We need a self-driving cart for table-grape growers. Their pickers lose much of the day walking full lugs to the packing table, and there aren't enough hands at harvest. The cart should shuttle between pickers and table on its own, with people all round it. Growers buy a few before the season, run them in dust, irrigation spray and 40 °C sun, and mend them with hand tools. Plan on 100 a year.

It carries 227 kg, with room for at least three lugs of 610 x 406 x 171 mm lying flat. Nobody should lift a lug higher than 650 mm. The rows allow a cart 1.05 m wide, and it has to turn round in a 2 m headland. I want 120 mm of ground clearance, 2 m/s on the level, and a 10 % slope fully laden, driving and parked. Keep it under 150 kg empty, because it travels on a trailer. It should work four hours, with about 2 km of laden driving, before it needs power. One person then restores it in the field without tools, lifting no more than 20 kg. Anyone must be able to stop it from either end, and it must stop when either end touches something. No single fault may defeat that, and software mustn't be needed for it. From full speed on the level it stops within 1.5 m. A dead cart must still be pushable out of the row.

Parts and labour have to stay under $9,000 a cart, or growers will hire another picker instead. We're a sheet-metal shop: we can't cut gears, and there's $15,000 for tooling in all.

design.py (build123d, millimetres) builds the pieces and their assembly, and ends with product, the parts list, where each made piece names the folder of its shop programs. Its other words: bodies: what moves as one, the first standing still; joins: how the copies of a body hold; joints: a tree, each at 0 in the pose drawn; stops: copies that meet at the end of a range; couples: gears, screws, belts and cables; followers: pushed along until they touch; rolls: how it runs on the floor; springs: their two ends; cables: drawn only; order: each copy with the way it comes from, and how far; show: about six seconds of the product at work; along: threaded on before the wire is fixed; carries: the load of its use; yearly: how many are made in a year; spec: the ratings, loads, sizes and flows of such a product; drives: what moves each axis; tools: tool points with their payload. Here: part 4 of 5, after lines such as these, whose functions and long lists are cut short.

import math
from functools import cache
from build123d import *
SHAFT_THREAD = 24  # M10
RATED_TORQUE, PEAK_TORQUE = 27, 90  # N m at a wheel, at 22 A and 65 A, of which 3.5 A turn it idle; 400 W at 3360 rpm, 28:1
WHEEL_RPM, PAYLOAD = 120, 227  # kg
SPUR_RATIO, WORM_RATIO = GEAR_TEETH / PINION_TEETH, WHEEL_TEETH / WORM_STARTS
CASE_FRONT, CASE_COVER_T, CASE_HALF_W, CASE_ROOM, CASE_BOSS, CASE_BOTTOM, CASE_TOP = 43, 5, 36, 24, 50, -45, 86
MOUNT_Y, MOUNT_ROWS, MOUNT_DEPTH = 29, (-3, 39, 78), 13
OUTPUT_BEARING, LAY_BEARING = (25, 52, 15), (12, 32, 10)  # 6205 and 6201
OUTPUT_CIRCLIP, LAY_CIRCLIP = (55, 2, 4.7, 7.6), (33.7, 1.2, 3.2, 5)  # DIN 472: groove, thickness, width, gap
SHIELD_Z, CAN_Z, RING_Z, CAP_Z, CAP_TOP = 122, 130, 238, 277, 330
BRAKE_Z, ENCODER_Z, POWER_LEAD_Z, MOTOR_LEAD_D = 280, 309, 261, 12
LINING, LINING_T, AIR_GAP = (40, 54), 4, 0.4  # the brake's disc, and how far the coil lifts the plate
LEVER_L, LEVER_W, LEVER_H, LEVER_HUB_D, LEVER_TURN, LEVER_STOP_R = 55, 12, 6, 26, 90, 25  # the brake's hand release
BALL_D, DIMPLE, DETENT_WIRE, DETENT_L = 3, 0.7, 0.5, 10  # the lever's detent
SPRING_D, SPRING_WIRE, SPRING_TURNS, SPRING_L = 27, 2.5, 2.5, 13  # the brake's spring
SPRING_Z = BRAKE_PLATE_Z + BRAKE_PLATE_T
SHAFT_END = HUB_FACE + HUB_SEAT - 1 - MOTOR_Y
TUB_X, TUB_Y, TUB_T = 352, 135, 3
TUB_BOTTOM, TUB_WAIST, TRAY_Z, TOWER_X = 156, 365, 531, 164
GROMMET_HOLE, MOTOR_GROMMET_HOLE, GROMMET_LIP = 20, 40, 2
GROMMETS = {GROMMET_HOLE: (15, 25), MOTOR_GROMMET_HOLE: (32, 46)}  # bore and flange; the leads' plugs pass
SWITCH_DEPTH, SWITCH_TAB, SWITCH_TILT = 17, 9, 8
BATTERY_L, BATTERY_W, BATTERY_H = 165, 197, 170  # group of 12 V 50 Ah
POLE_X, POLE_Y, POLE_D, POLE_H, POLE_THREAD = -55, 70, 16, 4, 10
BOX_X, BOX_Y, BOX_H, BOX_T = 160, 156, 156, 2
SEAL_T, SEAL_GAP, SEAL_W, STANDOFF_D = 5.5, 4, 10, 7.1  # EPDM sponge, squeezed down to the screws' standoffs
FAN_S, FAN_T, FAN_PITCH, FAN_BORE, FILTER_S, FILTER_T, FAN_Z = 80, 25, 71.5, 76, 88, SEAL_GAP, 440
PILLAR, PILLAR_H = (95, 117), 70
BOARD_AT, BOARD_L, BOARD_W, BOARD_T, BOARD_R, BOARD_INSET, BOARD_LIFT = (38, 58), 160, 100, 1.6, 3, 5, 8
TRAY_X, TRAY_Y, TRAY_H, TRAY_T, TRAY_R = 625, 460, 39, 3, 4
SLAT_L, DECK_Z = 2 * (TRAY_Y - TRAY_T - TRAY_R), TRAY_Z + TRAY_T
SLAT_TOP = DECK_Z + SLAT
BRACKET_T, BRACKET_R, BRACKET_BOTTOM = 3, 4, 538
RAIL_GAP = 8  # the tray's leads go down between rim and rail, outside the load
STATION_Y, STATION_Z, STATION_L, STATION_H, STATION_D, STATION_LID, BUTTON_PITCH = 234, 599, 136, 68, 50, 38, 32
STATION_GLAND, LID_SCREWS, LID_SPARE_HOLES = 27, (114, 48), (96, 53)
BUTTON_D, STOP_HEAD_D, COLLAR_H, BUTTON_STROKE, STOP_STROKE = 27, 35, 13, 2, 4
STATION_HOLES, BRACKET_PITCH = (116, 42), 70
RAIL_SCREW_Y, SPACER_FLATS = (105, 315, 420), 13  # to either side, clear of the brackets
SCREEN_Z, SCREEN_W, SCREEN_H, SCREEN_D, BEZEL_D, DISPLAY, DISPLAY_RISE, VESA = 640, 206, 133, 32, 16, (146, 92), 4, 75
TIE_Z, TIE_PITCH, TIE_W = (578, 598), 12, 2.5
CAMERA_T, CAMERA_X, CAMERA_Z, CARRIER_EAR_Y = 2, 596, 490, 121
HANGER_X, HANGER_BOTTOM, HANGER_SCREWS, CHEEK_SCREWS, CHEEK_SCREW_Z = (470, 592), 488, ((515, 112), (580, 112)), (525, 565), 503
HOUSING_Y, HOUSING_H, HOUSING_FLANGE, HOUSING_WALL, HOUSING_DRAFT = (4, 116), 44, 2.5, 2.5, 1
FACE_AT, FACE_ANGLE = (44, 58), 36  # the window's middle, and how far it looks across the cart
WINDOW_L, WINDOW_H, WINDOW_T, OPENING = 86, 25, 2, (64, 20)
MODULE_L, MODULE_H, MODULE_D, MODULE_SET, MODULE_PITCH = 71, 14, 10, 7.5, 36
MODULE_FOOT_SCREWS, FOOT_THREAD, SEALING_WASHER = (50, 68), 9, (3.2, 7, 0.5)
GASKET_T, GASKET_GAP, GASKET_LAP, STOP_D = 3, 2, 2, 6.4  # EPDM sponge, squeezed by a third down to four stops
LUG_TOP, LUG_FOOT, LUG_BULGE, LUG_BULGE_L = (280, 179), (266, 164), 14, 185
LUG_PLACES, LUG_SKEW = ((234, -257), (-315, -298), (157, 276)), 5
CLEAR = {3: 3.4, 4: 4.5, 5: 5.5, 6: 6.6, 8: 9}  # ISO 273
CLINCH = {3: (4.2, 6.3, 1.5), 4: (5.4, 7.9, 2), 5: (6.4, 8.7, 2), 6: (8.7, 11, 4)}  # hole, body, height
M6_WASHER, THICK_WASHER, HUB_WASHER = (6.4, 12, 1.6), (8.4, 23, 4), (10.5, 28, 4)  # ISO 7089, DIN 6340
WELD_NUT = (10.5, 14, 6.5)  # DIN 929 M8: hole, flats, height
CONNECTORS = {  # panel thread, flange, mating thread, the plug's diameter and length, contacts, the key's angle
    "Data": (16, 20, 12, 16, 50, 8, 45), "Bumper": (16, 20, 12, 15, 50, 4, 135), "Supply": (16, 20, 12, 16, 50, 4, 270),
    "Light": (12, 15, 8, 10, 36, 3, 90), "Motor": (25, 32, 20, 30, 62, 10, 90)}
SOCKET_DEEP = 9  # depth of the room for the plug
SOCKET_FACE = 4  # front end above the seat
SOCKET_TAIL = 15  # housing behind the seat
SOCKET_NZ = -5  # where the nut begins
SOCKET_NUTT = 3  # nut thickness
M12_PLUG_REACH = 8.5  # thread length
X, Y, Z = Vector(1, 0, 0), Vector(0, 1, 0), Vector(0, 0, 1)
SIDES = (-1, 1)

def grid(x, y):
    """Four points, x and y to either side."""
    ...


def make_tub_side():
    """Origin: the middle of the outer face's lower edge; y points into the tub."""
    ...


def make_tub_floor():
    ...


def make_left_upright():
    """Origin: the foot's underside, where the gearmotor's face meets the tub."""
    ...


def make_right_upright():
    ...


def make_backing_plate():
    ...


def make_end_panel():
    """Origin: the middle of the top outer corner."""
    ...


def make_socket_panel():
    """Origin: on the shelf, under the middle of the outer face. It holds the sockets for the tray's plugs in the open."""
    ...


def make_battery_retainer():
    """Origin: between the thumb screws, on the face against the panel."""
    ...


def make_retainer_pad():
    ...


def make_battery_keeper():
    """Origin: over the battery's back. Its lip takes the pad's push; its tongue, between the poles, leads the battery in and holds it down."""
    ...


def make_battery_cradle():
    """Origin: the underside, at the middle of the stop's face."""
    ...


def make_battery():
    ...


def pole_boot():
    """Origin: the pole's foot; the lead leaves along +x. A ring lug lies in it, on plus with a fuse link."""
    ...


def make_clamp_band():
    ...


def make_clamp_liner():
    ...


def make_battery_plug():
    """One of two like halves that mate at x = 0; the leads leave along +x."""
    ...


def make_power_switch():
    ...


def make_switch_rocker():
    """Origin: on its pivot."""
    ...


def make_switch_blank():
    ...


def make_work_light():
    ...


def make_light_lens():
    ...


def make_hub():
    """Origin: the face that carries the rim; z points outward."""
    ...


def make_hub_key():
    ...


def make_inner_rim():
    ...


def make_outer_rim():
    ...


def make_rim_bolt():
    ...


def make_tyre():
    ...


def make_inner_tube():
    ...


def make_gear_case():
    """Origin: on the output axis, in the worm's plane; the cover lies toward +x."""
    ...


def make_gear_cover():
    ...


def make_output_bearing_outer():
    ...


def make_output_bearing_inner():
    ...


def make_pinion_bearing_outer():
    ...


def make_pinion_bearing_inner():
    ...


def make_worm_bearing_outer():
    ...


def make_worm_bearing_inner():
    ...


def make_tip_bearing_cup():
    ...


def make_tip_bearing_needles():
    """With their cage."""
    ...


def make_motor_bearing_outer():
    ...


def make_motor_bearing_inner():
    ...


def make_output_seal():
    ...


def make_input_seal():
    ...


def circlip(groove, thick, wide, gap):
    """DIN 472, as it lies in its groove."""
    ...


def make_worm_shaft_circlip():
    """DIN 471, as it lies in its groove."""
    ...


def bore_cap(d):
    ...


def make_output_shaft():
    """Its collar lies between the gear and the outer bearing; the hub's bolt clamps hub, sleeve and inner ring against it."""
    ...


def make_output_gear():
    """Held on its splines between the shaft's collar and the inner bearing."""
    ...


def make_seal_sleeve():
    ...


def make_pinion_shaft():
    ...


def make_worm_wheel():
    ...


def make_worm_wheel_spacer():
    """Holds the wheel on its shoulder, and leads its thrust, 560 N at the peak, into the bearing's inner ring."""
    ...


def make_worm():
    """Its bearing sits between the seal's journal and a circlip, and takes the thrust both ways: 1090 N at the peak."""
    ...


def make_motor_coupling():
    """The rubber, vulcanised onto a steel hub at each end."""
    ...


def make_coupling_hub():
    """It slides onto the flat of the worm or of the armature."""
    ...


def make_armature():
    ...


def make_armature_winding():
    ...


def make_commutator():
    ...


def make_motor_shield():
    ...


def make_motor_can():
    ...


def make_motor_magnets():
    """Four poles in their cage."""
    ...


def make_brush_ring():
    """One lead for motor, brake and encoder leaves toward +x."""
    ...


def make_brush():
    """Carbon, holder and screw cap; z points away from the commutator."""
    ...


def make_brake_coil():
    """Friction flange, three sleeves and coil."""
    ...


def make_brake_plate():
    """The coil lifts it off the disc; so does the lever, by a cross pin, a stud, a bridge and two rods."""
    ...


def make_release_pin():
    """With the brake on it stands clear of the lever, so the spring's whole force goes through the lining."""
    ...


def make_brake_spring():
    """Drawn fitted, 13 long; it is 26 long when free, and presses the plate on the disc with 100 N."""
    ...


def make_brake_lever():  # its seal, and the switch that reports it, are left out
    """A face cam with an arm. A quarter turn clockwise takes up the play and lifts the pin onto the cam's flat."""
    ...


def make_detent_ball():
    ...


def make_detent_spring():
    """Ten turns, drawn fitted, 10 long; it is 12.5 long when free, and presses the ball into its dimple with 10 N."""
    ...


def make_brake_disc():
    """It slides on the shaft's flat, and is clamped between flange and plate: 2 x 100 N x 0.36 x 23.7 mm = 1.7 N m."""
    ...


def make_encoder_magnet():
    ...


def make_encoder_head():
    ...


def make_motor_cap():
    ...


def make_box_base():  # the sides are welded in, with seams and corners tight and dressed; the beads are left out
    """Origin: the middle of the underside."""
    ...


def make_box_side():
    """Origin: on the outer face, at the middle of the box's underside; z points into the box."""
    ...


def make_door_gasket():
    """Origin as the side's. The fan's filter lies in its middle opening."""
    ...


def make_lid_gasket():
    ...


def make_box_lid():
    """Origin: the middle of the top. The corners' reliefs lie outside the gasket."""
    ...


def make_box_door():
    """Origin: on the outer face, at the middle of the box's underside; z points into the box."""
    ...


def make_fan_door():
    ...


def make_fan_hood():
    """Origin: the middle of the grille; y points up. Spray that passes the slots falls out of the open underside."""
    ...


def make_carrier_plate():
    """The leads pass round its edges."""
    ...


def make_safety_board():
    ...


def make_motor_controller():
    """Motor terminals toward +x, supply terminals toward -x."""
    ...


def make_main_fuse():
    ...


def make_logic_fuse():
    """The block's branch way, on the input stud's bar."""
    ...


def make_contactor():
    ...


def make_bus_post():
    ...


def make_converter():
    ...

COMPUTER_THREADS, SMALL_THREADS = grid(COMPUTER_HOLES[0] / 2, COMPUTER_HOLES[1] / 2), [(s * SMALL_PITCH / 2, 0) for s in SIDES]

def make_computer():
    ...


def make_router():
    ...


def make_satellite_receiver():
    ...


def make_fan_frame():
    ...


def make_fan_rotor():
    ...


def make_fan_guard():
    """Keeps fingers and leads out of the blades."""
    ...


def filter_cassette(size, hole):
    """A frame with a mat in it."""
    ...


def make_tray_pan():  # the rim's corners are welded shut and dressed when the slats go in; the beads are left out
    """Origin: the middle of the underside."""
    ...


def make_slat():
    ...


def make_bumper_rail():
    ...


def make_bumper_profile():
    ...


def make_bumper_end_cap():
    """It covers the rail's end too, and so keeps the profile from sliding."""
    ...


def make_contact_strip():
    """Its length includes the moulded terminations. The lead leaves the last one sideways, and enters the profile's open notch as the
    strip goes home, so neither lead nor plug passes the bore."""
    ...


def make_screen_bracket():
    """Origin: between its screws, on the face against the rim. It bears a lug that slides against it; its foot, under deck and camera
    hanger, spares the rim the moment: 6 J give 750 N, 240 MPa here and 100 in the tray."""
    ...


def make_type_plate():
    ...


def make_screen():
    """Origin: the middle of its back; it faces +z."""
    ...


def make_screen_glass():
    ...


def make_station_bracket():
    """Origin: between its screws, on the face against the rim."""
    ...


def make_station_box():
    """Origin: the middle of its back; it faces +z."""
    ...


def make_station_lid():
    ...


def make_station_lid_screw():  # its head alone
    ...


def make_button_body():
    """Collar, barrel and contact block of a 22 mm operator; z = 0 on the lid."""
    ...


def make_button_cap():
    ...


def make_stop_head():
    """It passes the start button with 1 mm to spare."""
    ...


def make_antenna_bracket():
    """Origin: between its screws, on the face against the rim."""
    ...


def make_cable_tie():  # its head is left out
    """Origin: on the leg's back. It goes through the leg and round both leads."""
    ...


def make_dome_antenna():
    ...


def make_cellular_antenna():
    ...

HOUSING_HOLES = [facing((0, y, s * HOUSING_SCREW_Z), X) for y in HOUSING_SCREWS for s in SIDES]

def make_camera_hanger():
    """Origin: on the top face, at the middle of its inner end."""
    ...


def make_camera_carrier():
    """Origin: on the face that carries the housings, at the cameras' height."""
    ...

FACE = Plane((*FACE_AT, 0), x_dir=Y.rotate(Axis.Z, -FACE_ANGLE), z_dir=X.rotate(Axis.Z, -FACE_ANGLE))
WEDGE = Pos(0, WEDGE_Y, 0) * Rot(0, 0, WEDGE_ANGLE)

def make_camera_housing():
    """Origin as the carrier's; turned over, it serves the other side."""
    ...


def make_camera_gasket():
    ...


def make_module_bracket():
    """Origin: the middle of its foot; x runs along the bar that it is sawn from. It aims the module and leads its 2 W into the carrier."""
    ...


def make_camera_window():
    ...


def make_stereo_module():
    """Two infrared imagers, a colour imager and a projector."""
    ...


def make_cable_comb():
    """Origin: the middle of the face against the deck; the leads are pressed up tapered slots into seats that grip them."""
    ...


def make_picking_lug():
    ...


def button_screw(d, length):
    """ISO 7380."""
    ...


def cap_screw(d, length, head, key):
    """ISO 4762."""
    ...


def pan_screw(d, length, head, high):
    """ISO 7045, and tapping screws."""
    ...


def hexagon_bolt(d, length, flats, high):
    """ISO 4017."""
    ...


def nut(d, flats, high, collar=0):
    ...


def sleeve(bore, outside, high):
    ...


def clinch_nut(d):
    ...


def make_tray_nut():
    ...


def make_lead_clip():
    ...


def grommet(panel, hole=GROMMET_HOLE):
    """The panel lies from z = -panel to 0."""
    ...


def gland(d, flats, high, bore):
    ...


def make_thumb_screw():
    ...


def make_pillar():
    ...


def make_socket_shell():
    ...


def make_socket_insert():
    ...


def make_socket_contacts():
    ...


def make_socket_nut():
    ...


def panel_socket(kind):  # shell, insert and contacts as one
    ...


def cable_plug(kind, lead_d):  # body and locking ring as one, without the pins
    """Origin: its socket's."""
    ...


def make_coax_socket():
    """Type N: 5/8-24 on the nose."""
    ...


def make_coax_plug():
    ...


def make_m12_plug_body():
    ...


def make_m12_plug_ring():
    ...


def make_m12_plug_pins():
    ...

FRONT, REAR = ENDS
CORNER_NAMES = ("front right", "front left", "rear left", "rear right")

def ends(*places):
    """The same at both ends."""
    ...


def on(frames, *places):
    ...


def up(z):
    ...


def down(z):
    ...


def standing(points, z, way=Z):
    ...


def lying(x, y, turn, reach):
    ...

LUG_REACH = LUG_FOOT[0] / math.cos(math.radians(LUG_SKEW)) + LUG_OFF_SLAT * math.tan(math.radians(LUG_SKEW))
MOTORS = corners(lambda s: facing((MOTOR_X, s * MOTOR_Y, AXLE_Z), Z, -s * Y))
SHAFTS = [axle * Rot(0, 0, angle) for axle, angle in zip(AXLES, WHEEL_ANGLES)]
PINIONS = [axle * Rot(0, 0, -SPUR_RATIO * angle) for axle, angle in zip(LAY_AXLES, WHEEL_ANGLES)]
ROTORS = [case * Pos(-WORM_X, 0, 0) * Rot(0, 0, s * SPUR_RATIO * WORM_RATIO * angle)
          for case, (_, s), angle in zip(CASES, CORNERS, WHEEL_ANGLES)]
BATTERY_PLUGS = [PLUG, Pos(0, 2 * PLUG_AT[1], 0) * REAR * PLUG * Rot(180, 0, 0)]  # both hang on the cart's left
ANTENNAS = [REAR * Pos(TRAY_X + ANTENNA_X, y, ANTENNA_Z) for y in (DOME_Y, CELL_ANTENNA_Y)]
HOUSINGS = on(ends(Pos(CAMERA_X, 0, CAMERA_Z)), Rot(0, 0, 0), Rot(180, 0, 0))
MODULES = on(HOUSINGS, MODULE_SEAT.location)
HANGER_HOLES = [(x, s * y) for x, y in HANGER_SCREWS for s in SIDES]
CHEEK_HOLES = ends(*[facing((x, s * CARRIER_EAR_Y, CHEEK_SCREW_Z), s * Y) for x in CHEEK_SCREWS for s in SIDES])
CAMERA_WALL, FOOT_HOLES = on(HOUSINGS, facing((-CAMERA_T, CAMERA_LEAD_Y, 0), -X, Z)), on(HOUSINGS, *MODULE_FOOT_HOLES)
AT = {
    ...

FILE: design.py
    "Cellular antenna": ANTENNAS[1:],
    "Antenna nut": on(ANTENNAS, down(-BRACKET_T)),
    "Cable tie": [REAR * Pos(TRAY_X, 0, z) for z in TIE_Z],

    "Camera hanger": ends(Pos(HANGER_X[0], 0, TRAY_Z)),
    "Hanger nut": ends(*standing(HANGER_HOLES, TRAY_Z - CAMERA_T, -Z)),
    "Hanger screw": ends(*standing(HANGER_HOLES, DECK_Z)),
    "Camera carrier": ends(Pos(CAMERA_X, 0, CAMERA_Z)),
    "Cheek nut": on(CHEEK_HOLES, down(0)),
    "Cheek screw": on(CHEEK_HOLES, up(2 * CAMERA_T)),
    "Camera housing": HOUSINGS,
    "Housing nut": on(on(HOUSINGS, *HOUSING_HOLES), down(-CAMERA_T)),
    "Housing screw": on(on(HOUSINGS, *HOUSING_HOLES), up(GASKET_GAP + HOUSING_FLANGE)),
    "Camera gasket": on(HOUSINGS, Plane.YZ.location),
    "Camera socket": CAMERA_WALL,
    "Camera lock nut": on(CAMERA_WALL, down(-CAMERA_T)),
    "Camera plug": CAMERA_WALL,
    "Module bracket": on(HOUSINGS, WEDGE),
    "Sealing washer": on(FOOT_HOLES, down(-CAMERA_T)),
    "Foot screw": on(FOOT_HOLES, down(-CAMERA_T - SEALING_WASHER[2])),
    "Stereo module": MODULES,
    "Module screw": on(MODULES, *[Pos(s * MODULE_PITCH / 2, 0, MODULE_D) for s in SIDES]),
    "Camera window": on(HOUSINGS, FACE.location * Pos(-HOUSING_WALL * math.tan(math.radians(FACE_ANGLE)), 0, -HOUSING_WALL - WINDOW_T)),

    "Picking lug": [lying(*LUG_PLACES[0], 90 - LUG_SKEW, LUG_REACH), lying(*LUG_PLACES[1], 0, LUG_FOOT[1] + LUG_BULGE),
                    Pos(*LUG_PLACES[2], SLAT_TOP)],
}

if __name__ == "__main__":
    assembly = Compound(children=[
        *[place * make_tub_floor() for place in AT["Tub floor"]],  # Tub floor
        *[place * make_tub_side() for place in AT["Tub side"]],  # Tub side
        *[place * make_end_panel() for place in AT["End panel"]],  # End panel
        *[place * make_left_upright() for place in AT["Left upright"]],  # Left upright
        *[place * make_right_upright() for place in AT["Right upright"]],  # Right upright
        *[place * make_backing_plate() for place in AT["Backing plate"]],  # Backing plate
        *[place * grommet(TUB_T) for place in AT["Tub grommet"]],  # Tub grommet
        *[place * grommet(TUB_T, MOTOR_GROMMET_HOLE) for place in AT["Motor grommet"]],  # Motor grommet
        *[place * make_power_switch() for place in AT["Power switch"]],  # Power switch
        *[place * make_switch_rocker() for place in AT["Switch rocker"]],  # Switch rocker
        *[place * make_switch_blank() for place in AT["Switch blank"]],  # Switch blank
        *[place * clinch_nut(5) for place in AT["Cradle nut"]],  # Cradle nut
        *[place * clinch_nut(6) for place in AT["Ledge nut"]],  # Ledge nut
        *[place * make_tray_nut() for place in AT["Tray nut"]],  # Tray nut
        *[place * clinch_nut(5) for place in AT["Retainer nut"]],  # Retainer nut
        *[place * clinch_nut(5) for place in AT["Shelf nut"]],  # Shelf nut
        *[place * make_battery_cradle() for place in AT["Battery cradle"]],  # Battery cradle
        *[place * cap_screw(5, 16, 8.5, 4) for place in AT["Cradle screw"]],  # Cradle screw
        *[place * make_battery_keeper() for place in AT["Battery keeper"]],  # Battery keeper
        *[place * make_battery() for place in AT["Battery"]],  # Battery
        *[place * pole_boot() for place in AT["Pole fuse"]],  # Pole fuse
        *[place * pole_boot() for place in AT["Pole lug"]],  # Pole lug
        *[place * button_screw(6, 12) for place in AT["Pole screw"]],  # Pole screw
        *[place * make_battery_plug() for place in AT["Battery plug"]],  # Battery plug
        *[place * make_clamp_band() for place in AT["Clamp band"]],  # Clamp band
        *[place * make_clamp_liner() for place in AT["Clamp liner"]],  # Clamp liner
        *[place * button_screw(6, 16) for place in AT["Clamp screw"]],  # Clamp screw
        *[place * sleeve(*M6_WASHER) for place in AT["Clamp washer"]],  # Clamp washer
        *[place * nut(6, 10, 5.2, 1.8) for place in AT["Clamp nut"]],  # Clamp nut
        *[place * make_battery_retainer() for place in AT["Battery retainer"]],  # Battery retainer
        *[place * make_retainer_pad() for place in AT["Retainer pad"]],  # Retainer pad
        *[place * make_thumb_screw() for place in AT["Thumb screw"]],  # Thumb screw
        *[place * make_work_light() for place in AT["Work light"]],  # Work light
        *[place * make_light_lens() for place in AT["Light lens"]],  # Light lens
        *[place * button_screw(4, 12) for place in AT["Light screw"]],  # Light screw
        *[place * make_gear_case() for place in AT["Gear case"]],  # Gear case
        *[place * make_gear_cover() for place in AT["Gear cover"]],  # Gear cover
        *[place * make_output_bearing_outer() for place in AT["Output bearing outer"]],  # Output bearing outer
        *[place * make_output_seal() for place in AT["Output seal"]],  # Output seal
        *[place * circlip(*OUTPUT_CIRCLIP) for place in AT["Output circlip"]],  # Output circlip
        *[place * bore_cap(OUTPUT_BEARING[1]) for place in AT["Output bore cap"]],  # Output bore cap
        *[place * make_pinion_bearing_outer() for place in AT["Pinion bearing outer"]],  # Pinion bearing outer
        *[place * circlip(*LAY_CIRCLIP) for place in AT["Pinion circlip"]],  # Pinion circlip
        *[place * bore_cap(LAY_BEARING[1]) for place in AT["Pinion bore cap"]],  # Pinion bore cap
        *[place * make_input_seal() for place in AT["Input seal"]],  # Input seal
        *[place * make_worm_bearing_outer() for place in AT["Worm bearing outer"]],  # Worm bearing outer
        *[place * circlip(*LAY_CIRCLIP) for place in AT["Worm bearing circlip"]],  # Worm bearing circlip
        *[place * make_tip_bearing_cup() for place in AT["Tip bearing cup"]],  # Tip bearing cup
        *[place * make_motor_shield() for place in AT["Motor shield"]],  # Motor shield
        *[place * make_motor_can() for place in AT["Motor can"]],  # Motor can
        *[place * make_motor_magnets() for place in AT["Motor magnets"]],  # Motor magnets
        *[place * make_motor_bearing_outer() for place in AT["Motor bearing outer"]],  # Motor bearing outer
        *[place * make_brush_ring() for place in AT["Brush ring"]],  # Brush ring
        *[place * make_brush() for place in AT["Brush"]],  # Brush
        *[place * make_brake_coil() for place in AT["Brake coil"]],  # Brake coil
        *[place * make_brake_plate() for place in AT["Brake plate"]],  # Brake plate
        *[place * make_brake_spring() for place in AT["Brake spring"]],  # Brake spring
        *[place * make_release_pin() for place in AT["Release pin"]],  # Release pin
        *[place * make_brake_lever() for place in AT["Brake lever"]],  # Brake lever
        *[place * make_detent_ball() for place in AT["Detent ball"]],  # Detent ball
        *[place * make_detent_spring() for place in AT["Detent spring"]],  # Detent spring
        *[place * make_encoder_head() for place in AT["Encoder head"]],  # Encoder head
        *[place * make_motor_cap() for place in AT["Motor cap"]],  # Motor cap
        *[place * make_worm() for place in AT["Worm"]],  # Worm
        *[place * make_worm_bearing_inner() for place in AT["Worm bearing inner"]],  # Worm bearing inner
        *[place * make_worm_shaft_circlip() for place in AT["Worm shaft circlip"]],  # Worm shaft circlip
        *[place * make_tip_bearing_needles() for place in AT["Tip bearing needles"]],  # Tip bearing needles
        *[place * make_motor_coupling() for place in AT["Motor coupling"]],  # Motor coupling
        *[place * make_coupling_hub() for place in AT["Coupling hub"]],  # Coupling hub
        *[place * make_armature() for place in AT["Armature"]],  # Armature
        *[place * make_armature_winding() for place in AT["Armature winding"]],  # Armature winding
        *[place * make_commutator() for place in AT["Commutator"]],  # Commutator
        *[place * make_motor_bearing_inner() for place in AT["Motor bearing inner"]],  # Motor bearing inner
        *[place * make_brake_disc() for place in AT["Brake disc"]],  # Brake disc
        *[place * make_encoder_magnet() for place in AT["Encoder magnet"]],  # Encoder magnet
        *[place * make_pinion_shaft() for place in AT["Pinion shaft"]],  # Pinion shaft
        *[place * make_worm_wheel() for place in AT["Worm wheel"]],  # Worm wheel
        *[place * make_worm_wheel_spacer() for place in AT["Worm wheel spacer"]],  # Worm wheel spacer
        *[place * make_pinion_bearing_inner() for place in AT["Pinion bearing inner"]],  # Pinion bearing inner
        *[place * make_output_shaft() for place in AT["Output shaft"]],  # Output shaft
        *[place * make_output_gear() for place in AT["Output gear"]],  # Output gear
        *[place * make_output_bearing_inner() for place in AT["Output bearing inner"]],  # Output bearing inner
        *[place * make_seal_sleeve() for place in AT["Seal sleeve"]],  # Seal sleeve
        *[place * button_screw(6, 20) for place in AT["Gearmotor screw"]],  # Gearmotor screw
        *[place * make_hub_key() for place in AT["Hub key"]],  # Hub key
        *[place * make_hub() for place in AT["Hub"]],  # Hub
        *[place * sleeve(*HUB_WASHER) for place in AT["Hub washer"]],  # Hub washer
        *[place * hexagon_bolt(10, 25, 16, 6.4) for place in AT["Hub bolt"]],  # Hub bolt
        *[place * make_outer_rim() for place in AT["Outer rim"]],  # Outer rim
        *[place * make_inner_rim() for place in AT["Inner rim"]],  # Inner rim
        *[place * make_rim_bolt() for place in AT["Rim bolt"]],  # Rim bolt
        *[place * make_tyre() for place in AT["Tyre"]],  # Tyre
        *[place * make_inner_tube() for place in AT["Inner tube"]],  # Inner tube
        *[place * hexagon_bolt(8, 16, 13, 5.3) for place in AT["Wheel bolt"]],  # Wheel bolt
        *[place * make_box_base() for place in AT["Box base"]],  # Box base
        *[place * clinch_nut(4) for place in AT["Floor nut"]],  # Floor nut
        *[place * sleeve(4, STANDOFF_D, BOX_T + SEAL_GAP) for place in AT["Lid nut"]],  # Lid nut
        *[place * make_box_side() for place in AT["Box side"]],  # Box side
        *[place * sleeve(4, STANDOFF_D, BOX_T + SEAL_GAP) for place in AT["Base nut"]],  # Base nut
        *[place * make_door_gasket() for place in AT["Door gasket"]],  # Door gasket
        *[place * make_lid_gasket() for place in AT["Lid gasket"]],  # Lid gasket
        *[place * gland(16, 19, 25, 10) for place in AT["Power gland"]],  # Power gland
        *[place * gland(12, 15, 22, 7) for place in AT["Signal gland"]],  # Signal gland
        *[place * gland(16, 19, 25, 4.2) for place in AT["Split gland"]],  # Split gland
        *[place * make_socket_panel() for place in AT["Socket panel"]],  # Socket panel
        *[place * button_screw(5, 8) for place in AT["Panel screw"]],  # Panel screw
        *[place * make_socket_shell() for place in AT["Socket shell"]],  # Socket shell
        *[place * make_socket_insert() for place in AT["Socket insert"]],  # Socket insert
        *[place * make_socket_contacts() for place in AT["Socket contacts"]],  # Socket contacts
        *[place * make_socket_nut() for place in AT["Socket nut"]],  # Socket nut
        *[place * make_coax_socket() for place in AT["Coax socket"]],  # Coax socket
        *[place * panel_socket("Data") for place in AT["Data socket"]],  # Data socket
        *[place * panel_socket("Bumper") for place in AT["Bumper socket"]],  # Bumper socket
        *[place * panel_socket("Supply") for place in AT["Supply socket"]],  # Supply socket
        *[place * panel_socket("Light") for place in AT["Light socket"]],  # Light socket
        *[place * panel_socket("Motor") for place in AT["Motor socket"]],  # Motor socket
        *[place * nut(16, 19, 2.8) for place in AT["Large lock nut"]],  # Large lock nut
        *[place * nut(16, 19, 2.8) for place in AT["Panel lock nut"]],  # Panel lock nut
        *[place * nut(12, 15, 2.8) for place in AT["Small lock nut"]],  # Small lock nut
        *[place * nut(25, 30, 3.5) for place in AT["Motor lock nut"]],  # Motor lock nut
        *[place * cable_plug("Data", 5) for place in AT["Data plug"]],  # Data plug
        *[place * cable_plug("Bumper", 4) for place in AT["Bumper plug"]],  # Bumper plug
        *[place * cable_plug("Supply", 5) for place in AT["Supply plug"]],  # Supply plug
        *[place * cable_plug("Light", 3.5) for place in AT["Light plug"]],  # Light plug
        *[place * cable_plug("Motor", MOTOR_LEAD_D) for place in AT["Motor plug"]],  # Motor plug
        *[place * make_m12_plug_body() for place in AT["M12 plug body"]],  # M12 plug body
        *[place * make_m12_plug_ring() for place in AT["M12 plug ring"]],  # M12 plug ring
        *[place * make_m12_plug_pins() for place in AT["M12 plug pins"]],  # M12 plug pins
        *[place * make_coax_plug() for place in AT["Coax plug"]],  # Coax plug
        *[place * make_motor_controller() for place in AT["Motor controller"]],  # Motor controller
        *[place * make_main_fuse() for place in AT["Main fuse"]],  # Main fuse
        *[place * make_logic_fuse() for place in AT["Logic fuse"]],  # Logic fuse
        *[place * make_contactor() for place in AT["Contactor"]],  # Contactor
        *[place * make_bus_post() for place in AT["Bus post"]],  # Bus post
        *[place * make_converter() for place in AT["Converter"]],  # Converter
        *[place * filter_cassette(FAN_S, CLEAR[4]) for place in AT["Vent filter"]],  # Vent filter
        *[place * button_screw(4, 8) for place in AT["Floor screw"]],  # Floor screw
        *[place * sleeve(*M6_WASHER) for place in AT["Box washer"]],  # Box washer
        *[place * button_screw(6, 12) for place in AT["Box screw"]],  # Box screw
        *[place * make_pillar() for place in AT["Pillar"]],  # Pillar
        *[place * make_carrier_plate() for place in AT["Carrier plate"]],  # Carrier plate
        *[place * sleeve(3, CLINCH[3][0], BOX_T + BOARD_LIFT) for place in AT["Board standoff"]],  # Board standoff
        *[place * make_computer() for place in AT["Computer"]],  # Computer
        *[place * make_router() for place in AT["Router"]],  # Router
        *[place * make_satellite_receiver() for place in AT["Satellite receiver"]],  # Satellite receiver
        *[place * button_screw(4, 10) for place in AT["Device screw"]],  # Device screw
        *[place * make_safety_board() for place in AT["Safety board"]],  # Safety board
        *[place * pan_screw(3, 6, 5.6, 2.4) for place in AT["Board screw"]],  # Board screw
        *[place * button_screw(4, 10) for place in AT["Carrier screw"]],  # Carrier screw
        *[place * make_box_lid() for place in AT["Box lid"]],  # Box lid
        *[place * button_screw(4, 8) for place in AT["Lid screw"]],  # Lid screw
        *[place * make_fan_door() for place in AT["Fan door"]],  # Fan door
        *[place * make_box_door() for place in AT["Box door"]],  # Box door
        *[place * make_fan_hood() for place in AT["Fan hood"]],  # Fan hood
        *[place * filter_cassette(FILTER_S, 8.5) for place in AT["Fan filter"]],  # Fan filter
        *[place * make_fan_frame() for place in AT["Fan frame"]],  # Fan frame
        *[place * make_fan_rotor() for place in AT["Fan rotor"]],  # Fan rotor
        *[place * button_screw(4, 35) for place in AT["Fan screw"]],  # Fan screw
        *[place * make_fan_guard() for place in AT["Fan guard"]],  # Fan guard
        *[place * nut(4, 7, 3.2, 1.8) for place in AT["Fan nut"]],  # Fan nut
        *[place * button_screw(4, 8) for place in AT["Door screw"]],  # Door screw
        *[place * make_tray_pan() for place in AT["Tray pan"]],  # Tray pan
        *[place * make_slat() for place in AT["Slat"]],  # Slat
        *[place * sleeve(*THICK_WASHER) for place in AT["Tray washer"]],  # Tray washer
        *[place * button_screw(8, 20) for place in AT["Tray bolt"]],  # Tray bolt
        *[place * make_lead_clip() for place in AT["Lead clip"]],  # Lead clip
        *[place * make_cable_comb() for place in AT["Cable comb"]],  # Cable comb
        *[place * pan_screw(4.2, 13, 8, 3.5) for place in AT["Comb screw"]],  # Comb screw
        *[place * make_screen_bracket() for place in AT["Screen bracket"]],  # Screen bracket
        *[place * make_type_plate() for place in AT["Type plate"]],  # Type plate
        *[place * button_screw(3, 6) for place in AT["Plate screw"]],  # Plate screw
        *[place * make_antenna_bracket() for place in AT["Antenna bracket"]],  # Antenna bracket
        *[place * make_station_bracket() for place in AT["Station bracket"]],  # Station bracket
        *[place * clinch_nut(5) for place in AT["Bracket nut"]],  # Bracket nut
        *[place * button_screw(5, 10) for place in AT["Bracket screw"]],  # Bracket screw
        *[place * button_screw(5, 12) for place in AT["Screen foot screw"]],  # Screen foot screw
        *[place * nut(5, SPACER_FLATS, RAIL_GAP) for place in AT["Rail spacer"]],  # Rail spacer
        *[place * make_bumper_rail() for place in AT["Bumper rail"]],  # Bumper rail
        *[place * button_screw(5, 20) for place in AT["Rail screw"]],  # Rail screw
        *[place * nut(5, 8, 4.7, 1.5) for place in AT["Rail nut"]],  # Rail nut
        *[place * make_bumper_profile() for place in AT["Bumper profile"]],  # Bumper profile
        *[place * make_contact_strip() for place in AT["Contact strip"]],  # Contact strip
        *[place * make_bumper_end_cap() for place in AT["Bumper end cap"]],  # Bumper end cap
        *[place * make_screen() for place in AT["Screen"]],  # Screen
        *[place * make_screen_glass() for place in AT["Screen glass"]],  # Screen glass
        *[place * button_screw(4, 12) for place in AT["Screen screw"]],  # Screen screw
        *[place * make_station_box() for place in AT["Station box"]],  # Station box
        *[place * make_station_lid() for place in AT["Station lid"]],  # Station lid
        *[place * make_station_lid_screw() for place in AT["Station lid screw"]],  # Station lid screw
        *[place * make_button_body() for place in AT["Button body"]],  # Button body
        *[place * make_button_cap() for place in AT["Pause button"]],  # Pause button
        *[place * make_button_cap() for place in AT["Start button"]],  # Start button
        *[place * make_stop_head() for place in AT["Stop button"]],  # Stop button
        *[place * gland(16, 19, 25, 10) for place in AT["Station gland"]],  # Station gland
        *[place * button_screw(4, 12) for place in AT["Station screw"]],  # Station screw
        *[place * make_dome_antenna() for place in AT["Dome antenna"]],  # Dome antenna
        *[place * make_cellular_antenna() for place in AT["Cellular antenna"]],  # Cellular antenna
        *[place * nut(12, 15, 2.8) for place in AT["Antenna nut"]],  # Antenna nut
        *[place * make_cable_tie() for place in AT["Cable tie"]],  # Cable tie
        *[place * make_camera_hanger() for place in AT["Camera hanger"]],  # Camera hanger
        *[place * clinch_nut(5) for place in AT["Hanger nut"]],  # Hanger nut
        *[place * button_screw(5, 8) for place in AT["Hanger screw"]],  # Hanger screw
        *[place * make_camera_carrier() for place in AT["Camera carrier"]],  # Camera carrier
        *[place * clinch_nut(5) for place in AT["Cheek nut"]],  # Cheek nut
        *[place * button_screw(5, 8) for place in AT["Cheek screw"]],  # Cheek screw

        *[place * make_camera_housing() for place in AT["Camera housing"]],  # Camera housing
        *[place * clinch_nut(3) for place in AT["Housing nut"]],  # Housing nut
        *[place * button_screw(3, 10) for place in AT["Housing screw"]],  # Housing screw
        *[place * make_camera_gasket() for place in AT["Camera gasket"]],  # Camera gasket
        *[place * panel_socket("Data") for place in AT["Camera socket"]],  # Camera socket
        *[place * nut(16, 19, 2.8) for place in AT["Camera lock nut"]],  # Camera lock nut
        *[place * cable_plug("Data", 5) for place in AT["Camera plug"]],  # Camera plug
        *[place * make_module_bracket() for place in AT["Module bracket"]],  # Module bracket
        *[place * sleeve(*SEALING_WASHER) for place in AT["Sealing washer"]],  # Sealing washer
        *[place * button_screw(3, 10) for place in AT["Foot screw"]],  # Foot screw
        *[place * make_stereo_module() for place in AT["Stereo module"]],  # Stereo module
        *[place * button_screw(3, 16) for place in AT["Module screw"]],  # Module screw
        *[place * make_camera_window() for place in AT["Camera window"]],  # Camera window
        *[place * make_picking_lug() for place in AT["Picking lug"]],  # Picking lug
    ])


# ---------------------------------------------------------------- the parts list

GREEN, RED, WHITE, RIM_RED, YELLOW = "#35984c paint", "#9c1f2e paint", "#e9ebee paint", "#c81e3c paint", "#e6cf1e plastic"
STEEL, STRONG_STEEL, SHEET = "mild steel S235", "structural steel S355", "aluminium 5052-H32"
SPONGE = "foam"  # closed-cell EPDM


def made(name, material, finish, **more):
    return {name: {"folder": name.lower().replace(" ", "_"), "material": material, "finish": finish, **more}}


def bought(what, material, finish, grams, *threads, **more):
    return {"bought": what, "material": material, "finish": finish, "grams": grams, **({"threads": list(threads)} if threads else {}),
            **more}


def thread(d, pitch, start, end, male=False):
    return {"male": male, "d": d, "pitch": pitch, "from": list(start), "to": list(end)}


def tapped(points):
    """M4, 10 deep, in a unit's back."""
    return [thread(4, 0.7, (x, y, 0), (x, y, 10)) for x, y in points]


GEARMOTOR = "gearmotor 24 V 400 W with worm and spur gearbox 28:1, spring brake 1.7 N m with hand release, and encoder"
GEARMOTOR_PARTS = {
    "frame": {
        "Gear case": ("aluminium A380", "aluminium", 1100,
                      *[thread(6, 1, (CASE_FRONT, s * MOUNT_Y, z), (CASE_FRONT - MOUNT_DEPTH, s * MOUNT_Y, z)) for s in SIDES
                        for z in MOUNT_ROWS]),
        "Gear cover": ("aluminium A380", "aluminium", 125),
        "Output bearing outer": ("bearing steel 100Cr6", "steel", 88),
        "Output seal": ("rubber NBR", "black rubber", 12),
        "Output circlip": ("spring steel", "blackened steel", 9),
        "Output bore cap": ("steel DC01", "zinc steel", 35),
        "Pinion bearing outer": ("bearing steel 100Cr6", "steel", 26),
        "Pinion circlip": ("spring steel", "blackened steel", 2.3),
        "Pinion bore cap": ("steel DC01", "zinc steel", 15),
        "Input seal": ("rubber NBR", "black rubber", 3),
        "Worm bearing outer": ("bearing steel 100Cr6", "steel", 26),
        "Worm bearing circlip": ("spring steel", "blackened steel", 2.3),
        "Tip bearing cup": ("case-hardening steel 16MnCr5", "steel", 1.5),
        "Motor shield": ("aluminium A380", "#15171d paint", 170),
        "Motor can": (STEEL, "#15171d paint", 980),
        "Motor magnets": ("ferrite", "dark grey plastic", 600),
        "Motor bearing outer": ("bearing steel 100Cr6", "steel", 15),
        "Brush ring": ("aluminium A380", "aluminium", 250),
        "Brush": ("bakelite", "black plastic", 14),
        "Brake coil": (STEEL, "zinc steel", 330),
        "Brake spring": ("spring steel", "steel", 8),
        "Encoder head": ("PBT-GF30", "black plastic", 20),
        "Motor cap": ("aluminium A380", "#15171d paint", 135)},
    "brake": {"Brake plate": (STEEL, "zinc steel", 112), "Release pin": ("bearing steel 100Cr6", "steel", 1.3)},
    "lever": {"Brake lever": ("zinc", "#e03038 paint", 32), "Detent spring": ("stainless steel 304", "steel", 0.15)},
    "detent": {"Detent ball": ("stainless steel 420", "steel", 0.11)},
    "rotor": {
        "Worm": ("case-hardening steel 16MnCr5", "steel", 76),
        "Worm bearing inner": ("bearing steel 100Cr6", "steel", 11),
        "Worm shaft circlip": ("spring steel", "blackened steel", 0.5),
        "Tip bearing needles": ("bearing steel 100Cr6", "steel", 1.2),
        "Motor coupling": ("rubber NBR", "black rubber", 13),
        "Coupling hub": ("steel C45", "steel", 13),
        "Armature": ("electrical steel M400-50A", "steel", 1100),
        "Armature winding": ("copper", "copper", 330),
        "Commutator": ("copper", "copper", 90),
        "Motor bearing inner": ("bearing steel 100Cr6", "steel", 7),
        "Brake disc": ("bakelite", "dark grey plastic", 30),
        "Encoder magnet": ("ferrite", "dark grey plastic", 7)},
    "pinion": {
        "Pinion shaft": ("case-hardening steel 16MnCr5", "steel", 105),
        "Worm wheel": ("phosphor bronze", "bronze", 185),
        "Worm wheel spacer": ("steel C45", "steel", 6),
        "Pinion bearing inner": ("bearing steel 100Cr6", "steel", 11)},
    "wheel": {
        "Output shaft": ("alloy steel 42CrMo4", "steel", 630, thread(10, 1.5, (0, 0, SHAFT_END), (0, 0, SHAFT_END - SHAFT_THREAD))),
        "Output gear": ("case-hardening steel 16MnCr5", "steel", 370),
        "Output bearing inner": ("bearing steel 100Cr6", "steel", 40),
        "Seal sleeve": ("steel C45", "steel", 73)}}
WHEEL = "pneumatic wheel 14.5 x 4.50-6, bar tread, split steel rim"
WHEEL_PARTS = {
    "Tyre": ("rubber NR", "#45464a rubber", 2300), "Inner tube": ("rubber", "black rubber", 280),
    "Outer rim": ("steel DC01", RIM_RED, 850), "Inner rim": ("steel DC01", RIM_RED, 850),
    "Rim bolt": ("bolt steel 23MnB4", "zinc steel", 8)}
LIGHT, FAN_UNIT = "LED work light 24 V 5 W, surface mount", "fan 80 x 25, 24 V 2 W"
DISPLAY_UNIT = "sunlight-readable touch screen 7 in 12 V 8 W, IP65, VESA 75"
STATION = "button station IP65 with emergency stop (two normally closed contacts) and two push buttons, 24 V 3 A"
P_CLIP = "P-clip 15 mm, band 15 wide, rubber-lined steel, M6"
SOCKET = "circular connector M12 A, 8 pins, panel, front mount, with moulded lead, 30 V, 2 A"
M12_PLUG = "circular cable plug M12 A, 8 pins, straight, 30 V, 2 A"
NICKEL_BRASS, GILT_BRASS = "brass, nickel plated", "brass, gold plated"
CODINGS = {  # what each connector is, and the grams of its socket and its plug
    "Data": ("M12 X, 8 pins, shielded, for USB 3, IP67", 22, 24), "Bumper": ("M12 B, 4 pins, 30 V, 4 A, IP67", 22, 16),
    "Supply": ("M12 T, 4 pins, 60 V, 12 A, IP67", 22, 18), "Light": ("M8, 3 pins, 30 V, 3 A, IP67", 9, 6),
    "Motor": ("M25, keyed, 2 x 70 A and 8 x 3 A, IP67", 45, 70)}
FUSE_BLOCK = "fuse block 32 V with one input stud, a bolt-down slow fuse of 150 A and a blade fuse of 7.5 A"
ROCKER = "snap-in rocker switch 31 x 25 for panels to 4 mm, 24 V 16 A, IP65"
GROMMET_20, GROMMET_40 = (bought(f"rubber grommet for a {d} mm hole, {d} x {GROMMETS[d][0]}, 3 mm panel", "rubber", "black rubber", grams,
                                 flexible=True) for d, grams in ((GROMMET_HOLE, 2), (MOTOR_GROMMET_HOLE, 5.5)))
LOCK_NUT_25, LOCK_NUT_16, LOCK_NUT_12 = (
    bought(f"thin panel nut M{d}x1.5, hexagon {flats}, {high} thick, brass", "brass", "nickel", grams, thread(d, 1.5, (0, 0, 0), (0, 0, high)))
    for d, flats, high, grams in ((25, 30, 3.5, 9), (16, 19, 2.8, 3), (12, 15, 2.8, 2)))


def connector(kind, name=None):
    """The entries of a socket and its plug. The sockets of the tray's leads stand in the weather, and come with their leads moulded on."""
    sealed = ", with moulded lead" * (not name and kind in ("Data", "Bumper", "Supply"))
    (panel, _, mate, *_), (what, socket_grams, plug_grams) = CONNECTORS[kind], CODINGS[kind]
    return {f"{name or kind} socket": bought(f"circular panel socket {what}{sealed}", NICKEL_BRASS, "nickel", socket_grams,
                                             thread(panel, 1.5, (0, 0, -SOCKET_TAIL), (0, 0, 0), True),
                                             thread(mate, 1, (0, 0, SOCKET_FACE - SOCKET_DEEP), (0, 0, SOCKET_FACE))),
            f"{name or kind} plug": bought(f"circular cable plug {what}", "pa66", "black plastic", plug_grams,
                                           thread(mate, 1, (0, 0, SOCKET_FACE - M12_PLUG_REACH), (0, 0, SOCKET_FACE), True))}


STANDARD = {  # screws are zinc plated, class 10.9; hexagon bolts 8.8
    "CLINCH M3": ["Housing nut"],
    "CLINCH M4": ["Floor nut"],
    "CLINCH M5": ["Cradle nut", "Retainer nut", "Shelf nut", "Bracket nut", "Hanger nut", "Cheek nut"],
    "CLINCH M6": ["Ledge nut"],
    "STANDOFF M3x10": ["Board standoff"],
    "STANDOFF M4x6": ["Base nut", "Lid nut"],
    "ISO7045 M3x6": ["Board screw"],
    "ISO7380 M3x6": ["Plate screw"],
    "ISO7380 M3x10": ["Housing screw", "Foot screw"],
    "ISO7380 M3x16": ["Module screw"],
    "ISO7380 M4x8": ["Floor screw", "Lid screw", "Door screw"],
    "ISO7380 M4x10": ["Device screw", "Carrier screw"],
    "ISO7380 M4x12": ["Light screw", "Station screw", "Screen screw"],
    "ISO7380 M4x35": ["Fan screw"],
    "ISO7380 M5x8": ["Hanger screw", "Cheek screw", "Panel screw"],
    "ISO7380 M5x10": ["Bracket screw"],
    "ISO7380 M5x12": ["Screen foot screw"],
    "ISO7380 M5x20": ["Rail screw"],
    "ISO4762 M5x16": ["Cradle screw"],
    "ISO7380 M6x12": ["Box screw", "Pole screw"],
    "ISO7380 M6x16": ["Clamp screw"],
    "ISO7380 M6x20": ["Gearmotor screw"],
    "ISO7380 M8x20": ["Tray bolt"],
    "ISO4017 M8x16": ["Wheel bolt"],
    "ISO4017 M10x25": ["Hub bolt"],
    "ISO10511 M4": ["Fan nut"],
    "ISO7040 M5": ["Rail nut"],
    "ISO7040 M6": ["Clamp nut"],
    "ISO7089 M6": ["Box washer", "Clamp washer"],
    "NYLON M3": ["Sealing washer"],
    "TAPPING 4.2x13": ["Comb screw"],
    "GLAND M16": ["Power gland"],
    "GLAND M12": ["Signal gland"]}

PIECES = {
    **made("Tub floor", STEEL, GREEN), **made("Tub side", STEEL, GREEN), **made("End panel", STEEL, GREEN),
    **made("Left upright", STRONG_STEEL, GREEN), **made("Right upright", STRONG_STEEL, GREEN),
    **made("Backing plate", STEEL, GREEN), **made("Battery keeper", STEEL, GREEN),
    **made("Battery retainer", STRONG_STEEL, GREEN), **made("Retainer pad", SPONGE, "black rubber"),
    **made("Battery cradle", "HDPE", "black plastic"), **made("Hub", "steel C45", "zinc steel"),
    **made("Box base", SHEET, "aluminium"), **made("Box lid", SHEET, "aluminium"),
    **made("Box side", SHEET, "aluminium"), **made("Box door", SHEET, "aluminium"), **made("Fan door", SHEET, "aluminium"),
    **made("Fan hood", SHEET, "aluminium"), **made("Door gasket", SPONGE, "black rubber"), **made("Lid gasket", SPONGE, "black rubber"),
    **made("Carrier plate", SHEET, "aluminium"), **made("Safety board", "FR4", "green plastic"),
    **made("Socket panel", SHEET, "black paint"),
    **made("Tray pan", SHEET, WHITE), **made("Slat", "aluminium 6061-T6", WHITE), **made("Cable comb", "PA12", "black plastic"),
    **made("Bumper rail", "aluminium 6063-T6", "aluminium"), **made("Bumper profile", "rubber EPDM", "#2a323c rubber"),
    **made("Bumper end cap", "rubber EPDM", "#2a323c rubber"),
    **made("Screen bracket", STRONG_STEEL, RED), **made("Station bracket", SHEET, RED), **made("Antenna bracket", STRONG_STEEL, RED),
    **made("Camera hanger", STRONG_STEEL, RED), **made("Camera carrier", STRONG_STEEL, RED),
    **made("Module bracket", "aluminium 6061-T6", "aluminium"),
    **made("Camera housing", "ASA", "#9c1f2e plastic"), **made("Camera window", "acrylic", "clear"),
    **made("Camera gasket", SPONGE, "black rubber"),
    **{name: {"bought": size, **({"finish": "zinc steel"} if size.startswith("ISO") else {})}
       for size, names in STANDARD.items() for name in names},
    "Station gland": {"bought": "GLAND M16", "finish": "black plastic"},
    **{name: bought(GEARMOTOR, *data) for parts in GEARMOTOR_PARTS.values() for name, data in parts.items()},
    **{name: bought(WHEEL, *data) for name, data in WHEEL_PARTS.items()},
    **{name: entry for kind in CONNECTORS for name, entry in connector(kind).items()}, **connector("Data", "Camera"),
    "Tub grommet": GROMMET_20, "Motor grommet": GROMMET_40, "Motor lock nut": LOCK_NUT_25,
    "Large lock nut": LOCK_NUT_16, "Small lock nut": LOCK_NUT_12, "Antenna nut": LOCK_NUT_12, "Camera lock nut": LOCK_NUT_16,
    "Panel lock nut": LOCK_NUT_16,
    "Split gland": bought("split cable gland M16 x 1.5 for a 4 mm lead with its plug, IP66", "PA6", "black plastic", 6,
                          thread(16, 1.5, (0, 0, 0), (0, 0, -8), True)),
    "Power switch": bought(ROCKER, "pa66", "black plastic", 9), "Switch rocker": bought(ROCKER, "pa66", "dark grey plastic", 2.5),
    "Switch blank": bought("snap-in blanking plug for a 28.7 x 22 cut-out in panels to 4 mm", "pa66", "black plastic", 3),
    "Tray nut": bought("weld nut DIN929 M8", STEEL, "steel", 6, thread(8, 1.25, (0, 0, WELD_NUT[2]), (0, 0, -1))),
    "Lead clip": bought("self-adhesive cable clip 19 x 19", "PA6", "black plastic", 0.7),
    "Thumb screw": bought("thumb screw M5 x 10 with locking patch and red head, 20 across", STEEL, "#e03038 plastic", 6,
                          thread(5, 0.8, (0, 0, 0), (0, 0, -10), True)),
    "Hub key": bought("parallel key DIN6885 A 6 x 6 x 32, steel C45", "steel C45", "bright steel", 8.7),
    "Hub washer": bought("hardened washer DIN6340 M10, 28 x 4", "steel C45", "zinc steel", 17),
    "Tray washer": bought("hardened washer DIN6340 M8, 23 x 4", "steel C45", "zinc steel", 11),
    "Clamp band": bought(P_CLIP, "zinc steel", "zinc steel", 11.2),
    "Clamp liner": bought(P_CLIP, "rubber", "black rubber", 2.1, flexible=True),
    "Rail spacer": bought(f"hexagon spacer, tapped M5 through, {SPACER_FLATS} x {RAIL_GAP}", STEEL, "zinc steel", 8,
                          thread(5, 0.8, (0, 0, 0), (0, 0, RAIL_GAP))),
    "Type plate": bought("blank type plate 100 x 15 x 0.8", SHEET, "aluminium", 3.2),
    "Cable tie": bought("cable tie 2.5 wide", "PA6", "black plastic", 0.3, flexible=True),
    "Pillar": bought("male-female hexagon standoff M4 x 70 + 6, 7 across flats, brass", "brass", "nickel", 25,
                     thread(4, 0.7, (0, 0, 0), (0, 0, -6), True), thread(4, 0.7, (0, 0, PILLAR_H), (0, 0, PILLAR_H - 10))),
    "Battery": bought("sealed lead-acid battery 12 V 50 Ah, 197 x 165 x 170", "ABS", "#1d2024 plastic", 15000,
                      *[thread(6, 1, *[(POLE_X, s * POLE_Y, BATTERY_H + POLE_H - z) for z in (0, POLE_THREAD)]) for s in SIDES]),
    "Pole fuse": bought("battery pole fuse 175 A 32 V in its boot", "PVC", "#d0304a plastic", 30),
    "Pole lug": bought("ring lug 16 mm2 M6 in its boot", "PVC", "black plastic", 18),
    "Battery plug": bought("two-pole battery plug, SB50 type, 120 A on 16 mm2, keyed, yellow", "PC", YELLOW, 45),
    "Work light": bought(LIGHT, "aluminium A380", "#15171d paint", 90), "Light lens": bought(LIGHT, "PC", "clear", 3),
    "Socket shell": bought(SOCKET, NICKEL_BRASS, "nickel", 18, thread(16, 1.5, (0, 0, -SOCKET_TAIL), (0, 0, 0), True),
                           thread(12, 1, (0, 0, SOCKET_FACE - SOCKET_DEEP), (0, 0, SOCKET_FACE))),
    "Socket insert": bought(SOCKET, "pa66", "black plastic", 2), "Socket contacts": bought(SOCKET, GILT_BRASS, "gold", 1.13),
    "Socket nut": bought(SOCKET, NICKEL_BRASS, "nickel", 2.8, thread(16, 1.5, (0, 0, SOCKET_NZ), (0, 0, SOCKET_NZ + SOCKET_NUTT))),
    "M12 plug body": bought(M12_PLUG, "pa66", "black plastic", 8.9), "M12 plug pins": bought(M12_PLUG, GILT_BRASS, "gold", 0.53),
    "M12 plug ring": bought(M12_PLUG, NICKEL_BRASS, "nickel", 13.5, thread(12, 1, (0, 0, 0), (0, 0, M12_PLUG_REACH), True)),
    "Coax socket": bought("coaxial bulkhead socket, type N, 50 ohm, with sealed lead", "brass", "nickel", 35,  # 5/8-24 threads
                          thread(16, 1.5, (0, 0, 0), (0, 0, -SOCKET_TAIL), True), thread(15.9, 1, (0, 0, 6), (0, 0, 16), True)),
    "Coax plug": bought("coaxial cable plug, type N, 50 ohm", "brass", "nickel", 35, thread(15.9, 1, (0, 0, 16), (0, 0, 8))),
    "Motor controller": bought("dual motor controller 24 V, 2 x 60 A, 120 A peak, with a battery current limit, and inputs for encoders, "
                               "precharge and a hard-wired enable", "aluminium 6063-T6", "black paint", 450),
    "Main fuse": bought(FUSE_BLOCK, "PBT-GF30", "black plastic", 80), "Logic fuse": bought(FUSE_BLOCK, "PBT-GF30", "black plastic", 6),
    "Contactor": bought("contactor 24 V 250 A with mirror contact, coil 8 W", "PBT-GF30", "black plastic", 380),
    "Bus post": bought("two-stud bus bar 300 A", "PBT-GF30", "black plastic", 90),
    "Converter": bought("converter 24 V to 12 V 6 A", "aluminium A380", "aluminium", 130),
    "Computer": bought("vision computer 12 V 30 W", "aluminium 6063-T6", "black paint", 900, *tapped(COMPUTER_THREADS)),
    "Router": bought("cellular router 9 to 30 V 5 W", "aluminium 6063-T6", "dark grey paint", 135, *tapped(SMALL_THREADS)),
    "Satellite receiver": bought("RTK satellite receiver with inertial sensor, 5 V 1 W", "aluminium 6063-T6", "dark grey paint", 60,
                                 *tapped(SMALL_THREADS)),
    "Fan frame": bought(FAN_UNIT, "PBT-GF30", "black plastic", 55),
    "Fan rotor": bought(FAN_UNIT, "PBT-GF30", "black plastic", 30),
    "Fan guard": bought("wire finger guard for an 80 mm fan", STEEL, "chrome", 16),
    "Fan filter": bought("filter cassette 88 x 88", "ABS", "black plastic", 18),
    "Vent filter": bought("filter cassette 80 x 80", "ABS", "black plastic", 15),
    "Contact strip": bought("safety edge contact strip, two normally closed channels, 24 V 0.5 A, with moulded ends and side lead", "TPE",
                            "black rubber", 90),
    "Screen": bought(DISPLAY_UNIT, "aluminium A380", "#1c1e22 paint", 850, *tapped(grid(VESA / 2, VESA / 2))),
    "Screen glass": bought(DISPLAY_UNIT, "glass", "#8d99a6 plastic", 50),
    "Station box": bought(STATION, "PC", "#1c1e22 plastic", 45, *tapped(grid(STATION_HOLES[0] / 2, STATION_HOLES[1] / 2))),
    "Station lid": bought(STATION, "PC", YELLOW, 88,
                          thread(16, 1.5, (-STATION_L / 2, 0, STATION_GLAND), (9 - STATION_L / 2, 0, STATION_GLAND))),
    "Button body": bought(STATION, "PA6", "#1c1e22 plastic", 35),
    "Station lid screw": bought(STATION, "stainless steel 304", "steel", 0.5),
    "Pause button": bought(STATION, "PA6", "#1c1e22 plastic", 5), "Start button": bought(STATION, "PA6", "white plastic", 5),
    "Stop button": bought(STATION, "PA6", "#e0242c plastic", 15),
    "Dome antenna": bought("satellite antenna, dome, M12 stud", "ASA", "white plastic", 110, thread(12, 1.5, (0, 0, 0), (0, 0, -14), True)),
    "Cellular antenna": bought("cellular antenna, low profile, M12 stud", "ASA", "white plastic", 180,
                               thread(12, 1.5, (0, 0, 0), (0, 0, -14), True)),
    "Stereo module": bought("stereo depth camera module, USB 5 V 2 W", "aluminium A380", "#1c1e22 paint", 25),
    "Picking lug": bought("vented picking lug 24 x 16 x 6.75 in", "HDPE", YELLOW, 1500, prop=True),
}


def copies(name, share=0, of=1):
    """The names of a piece's copies, or those of one end or corner."""
    each = len(AT[name]) // of
    return [f"{name}-{k + 1}" for k in range(share * each, (share + 1) * each)]


def shares(names, share, of):
    return [copy for name in names for copy in copies(name, share, of)]


def nearest(name, hosts, how):
    """Joins each copy to the nearest copy of its hosts."""
    placed = [pair for host in hosts for pair in zip(copies(host), AT[host])]
    return [[copy, min(placed, key=lambda pair: (pair[1].position - place.position).length)[0], how]
            for copy, place in zip(copies(name), AT[name])]


def xyz(vector):
    return [round(v, 3) + 0 for v in Vector(vector)]


UPRIGHTS = ("Left upright", "Right upright")
JOINS = [
    # MIG fillets in a jig; the slats by TIG, stitched to the deck; the tray's nuts by their projections
    *[[copy, side, "weld"] for side in copies("Tub side") for copy in ("Tub floor-1", *copies("End panel"), *copies("Battery keeper"))],
    *[join for name in (*UPRIGHTS, "Backing plate") for join in nearest(name, ["Tub side"], "weld")],
    *[join for name in UPRIGHTS for join in nearest(name, ["Tub floor"], "weld")],
    *nearest("Backing plate", UPRIGHTS, "weld"), *nearest("Tray nut", UPRIGHTS, "weld"), *nearest("Slat", ["Tray pan"], "weld"),
    # TIG, the box's seams tight all along
    *nearest("Box side", ["Box base"], "weld"), *nearest("Fan hood", ["Fan door"], "weld"),
    # self-clinching nuts and standoffs
    *nearest("Cradle nut", ["Tub floor"], "press"), *nearest("Ledge nut", ["Tub side"], "press"),
    *nearest("Retainer nut", ["End panel"], "press"), *nearest("Shelf nut", ["End panel"], "press"),
    *nearest("Bracket nut", ["Station bracket", "Antenna bracket"], "press"),
    *nearest("Floor nut", ["Box base"], "press"), *nearest("Lid nut", ["Box base"], "press"), *nearest("Base nut", ["Box side"], "press"),
    *nearest("Board standoff", ["Carrier plate"], "press"),
    *nearest("Hanger nut", ["Camera hanger"], "press"), *nearest("Cheek nut", ["Camera carrier"], "press"),
    *nearest("Housing nut", ["Camera carrier"], "press"),
    *nearest("Power switch", ["Tub side"], "snap"), *nearest("Switch blank", ["Tub side"], "snap"),
    *nearest("Cable tie", ["Antenna bracket"], "tie"),
    # Medium thread locker, which a spanner breaks; the small screws in clinch nuts and tapped holes take it too
    *nearest("Hub bolt", ["Output shaft"], "glue"), *nearest("Wheel bolt", ["Hub"], "glue"),
    *nearest("Gearmotor screw", ["Gear case"], "glue"), *nearest("Tray bolt", ["Tray nut"], "glue"),
    *nearest("Rail screw", ["Rail spacer"], "glue"),
    # adhesive
    *nearest("Lead clip", ["Tray pan"], "glue"), *nearest("Retainer pad", ["Battery retainer"], "glue"),
    *nearest("Bumper end cap", ["Bumper profile"], "glue"),
    *nearest("Door gasket", ["Box side"], "glue"), *nearest("Lid gasket", ["Box base"], "glue"),
    *[[window, housing, "glue"] for window, housing in zip(copies("Camera window"), copies("Camera housing"))],
    # by their weight
    *[[f"Picking lug-{lug}", f"Slat-{slat}", "rests"] for lug, slats in ((1, (6,)), (2, (1, 2, 3)), (3, (4, 5, 6, 7))) for slat in slats],
    ["Picking lug-1", "Tray pan-1", "rests"], ["Picking lug-2", "Tray pan-1", "rests"], *nearest("Battery", ["Battery cradle"], "rests"),
]


# ---------------------------------------------------------------- what turns

BODIES, JOINTS, COUPLES, FOLLOWERS, STOPS, DRIVES, SPRINGS = {"frame": ["Tub floor-1"]}, [], [], [], [], [], []
for n, corner_name in enumerate(CORNER_NAMES):
    wheel_body, pinion_body, rotor_body = (f"{corner_name} {body}" for body in ("wheel", "pinion", "rotor"))
    BODIES[wheel_body] = shares([*GEARMOTOR_PARTS["wheel"], "Hub key", "Hub", "Hub washer", "Hub bolt", *WHEEL_PARTS, "Wheel bolt"], n, 4)
    BODIES[pinion_body], BODIES[rotor_body] = shares(GEARMOTOR_PARTS["pinion"], n, 4), shares(GEARMOTOR_PARTS["rotor"], n, 4)
    JOINTS += [{"name": body, "type": "hinge", "on": "frame", "moves": body, "at": xyz(places[n].position), "axis": xyz(axis)}
               for body, places, axis in ((wheel_body, SHAFTS, Y), (pinion_body, PINIONS, Y), (rotor_body, ROTORS, Z))]
    COUPLES += [{"follows": pinion_body, "drive": wheel_body, "ratio": -SPUR_RATIO,
                 "between": [f"Pinion shaft-{n + 1}", f"Output gear-{n + 1}"]},
                {"follows": rotor_body, "drive": pinion_body, "ratio": -WORM_RATIO if n < 2 else WORM_RATIO,
                 "between": [f"Worm-{n + 1}", f"Worm wheel-{n + 1}"]}]
    DRIVES += [{"joint": wheel_body, "by": [f"Motor magnets-{n + 1}", f"Armature-{n + 1}"], "rated": RATED_TORQUE, "peak": PEAK_TORQUE,
                "speed": 6 * WHEEL_RPM, "brake": True}]
    lever_body, detent_body, brake_body = (f"{corner_name} {body}" for body in ("lever", "detent", "brake"))
    BODIES.update({f"{corner_name} {body}": shares(GEARMOTOR_PARTS[body], n, 4) for body in ("lever", "detent", "brake")})
    plate, lever, ball, cap = shares(("Brake plate", "Brake lever", "Detent ball", "Motor cap"), n, 4)
    pivot, seat = (MOTORS[n] * up(CAP_TOP)).position, AT["Detent spring"][n]
    JOINTS += [{"name": lever_body, "type": "hinge", "on": "frame", "moves": lever_body, "at": xyz(pivot), "axis": xyz(Z),
                "range": [-LEVER_TURN, 0], "holds_by": [ball, cap]},
               {"name": detent_body, "type": "slide", "on": lever_body, "moves": detent_body, "at": xyz(seat.position),
                "axis": xyz(Plane(seat).z_dir), "range": [0, DIMPLE]},
               {"name": brake_body, "type": "slide", "on": "frame", "moves": brake_body, "at": xyz(pivot), "axis": xyz(Z), "range": [0, AIR_GAP]}]
    FOLLOWERS += [{"joint": detent_body, "between": [ball, cap], "toward": -1},
                  {"joint": brake_body, "between": [f"Release pin-{n + 1}", lever], "toward": -1}]
    STOPS += [{"joint": brake_body, "at": 0, "between": [plate, f"Brake disc-{n + 1}"]}]
    SPRINGS += [{"copy": f"Brake spring-{n + 1}", "from": [brake_body, xyz((MOTORS[n] * up(SPRING_Z)).position)],
                 "to": ["frame", xyz((MOTORS[n] * up(SPRING_Z + SPRING_L)).position)]},
                {"copy": f"Detent spring-{n + 1}", "from": [detent_body, xyz(seat.position)],
                 "to": [lever_body, xyz((seat * up(DETENT_L)).position)]}]

for n, end_name in enumerate(("front", "rear")):  # the operators' springs and the stop's latch lie inside them
    for k, (button, stroke) in enumerate((("Pause", BUTTON_STROKE), ("Start", BUTTON_STROKE), ("Stop", STOP_STROKE))):
        button_body, button_place = f"{end_name} {button.lower()}", AT[f"{button} button"][n]
        BODIES[button_body] = [f"{button} button-{n + 1}"]
        JOINTS += [{"name": button_body, "type": "slide", "on": "frame", "moves": button_body, "at": xyz(button_place.position),
                    "axis": xyz(X if n else -X), "range": [0, stroke], "holds_by": [*BODIES[button_body], f"Button body-{3 * n + k + 1}"]}]
BODIES["rocker"] = ["Switch rocker-1"]
JOINTS += [{"name": "rocker", "type": "hinge", "on": "frame", "moves": "rocker", "at": xyz(AT["Switch rocker"][0].position), "axis": xyz(-Z),
            "range": [0, 2 * SWITCH_TILT], "holds_by": ["Switch rocker-1", "Power switch-1"]}]

PLUGS = dict(zip(("front plug", "rear plug"), BATTERY_PLUGS))  # they dangle on their leads
for n, (plug_body, plug_place) in enumerate(PLUGS.items()):
    BODIES[plug_body] = copies("Battery plug", n, 2)
    JOINTS += [{"name": plug_body, "type": "ball", "on": "frame", "moves": plug_body, "at": xyz(plug_place.position), "axis": xyz(Y),
                "range": [-10, 10], "slack": True}]


# ---------------------------------------------------------------- order of assembly

def way_of(place, way):
    return xyz((place * Pos(way)).position - place.position)
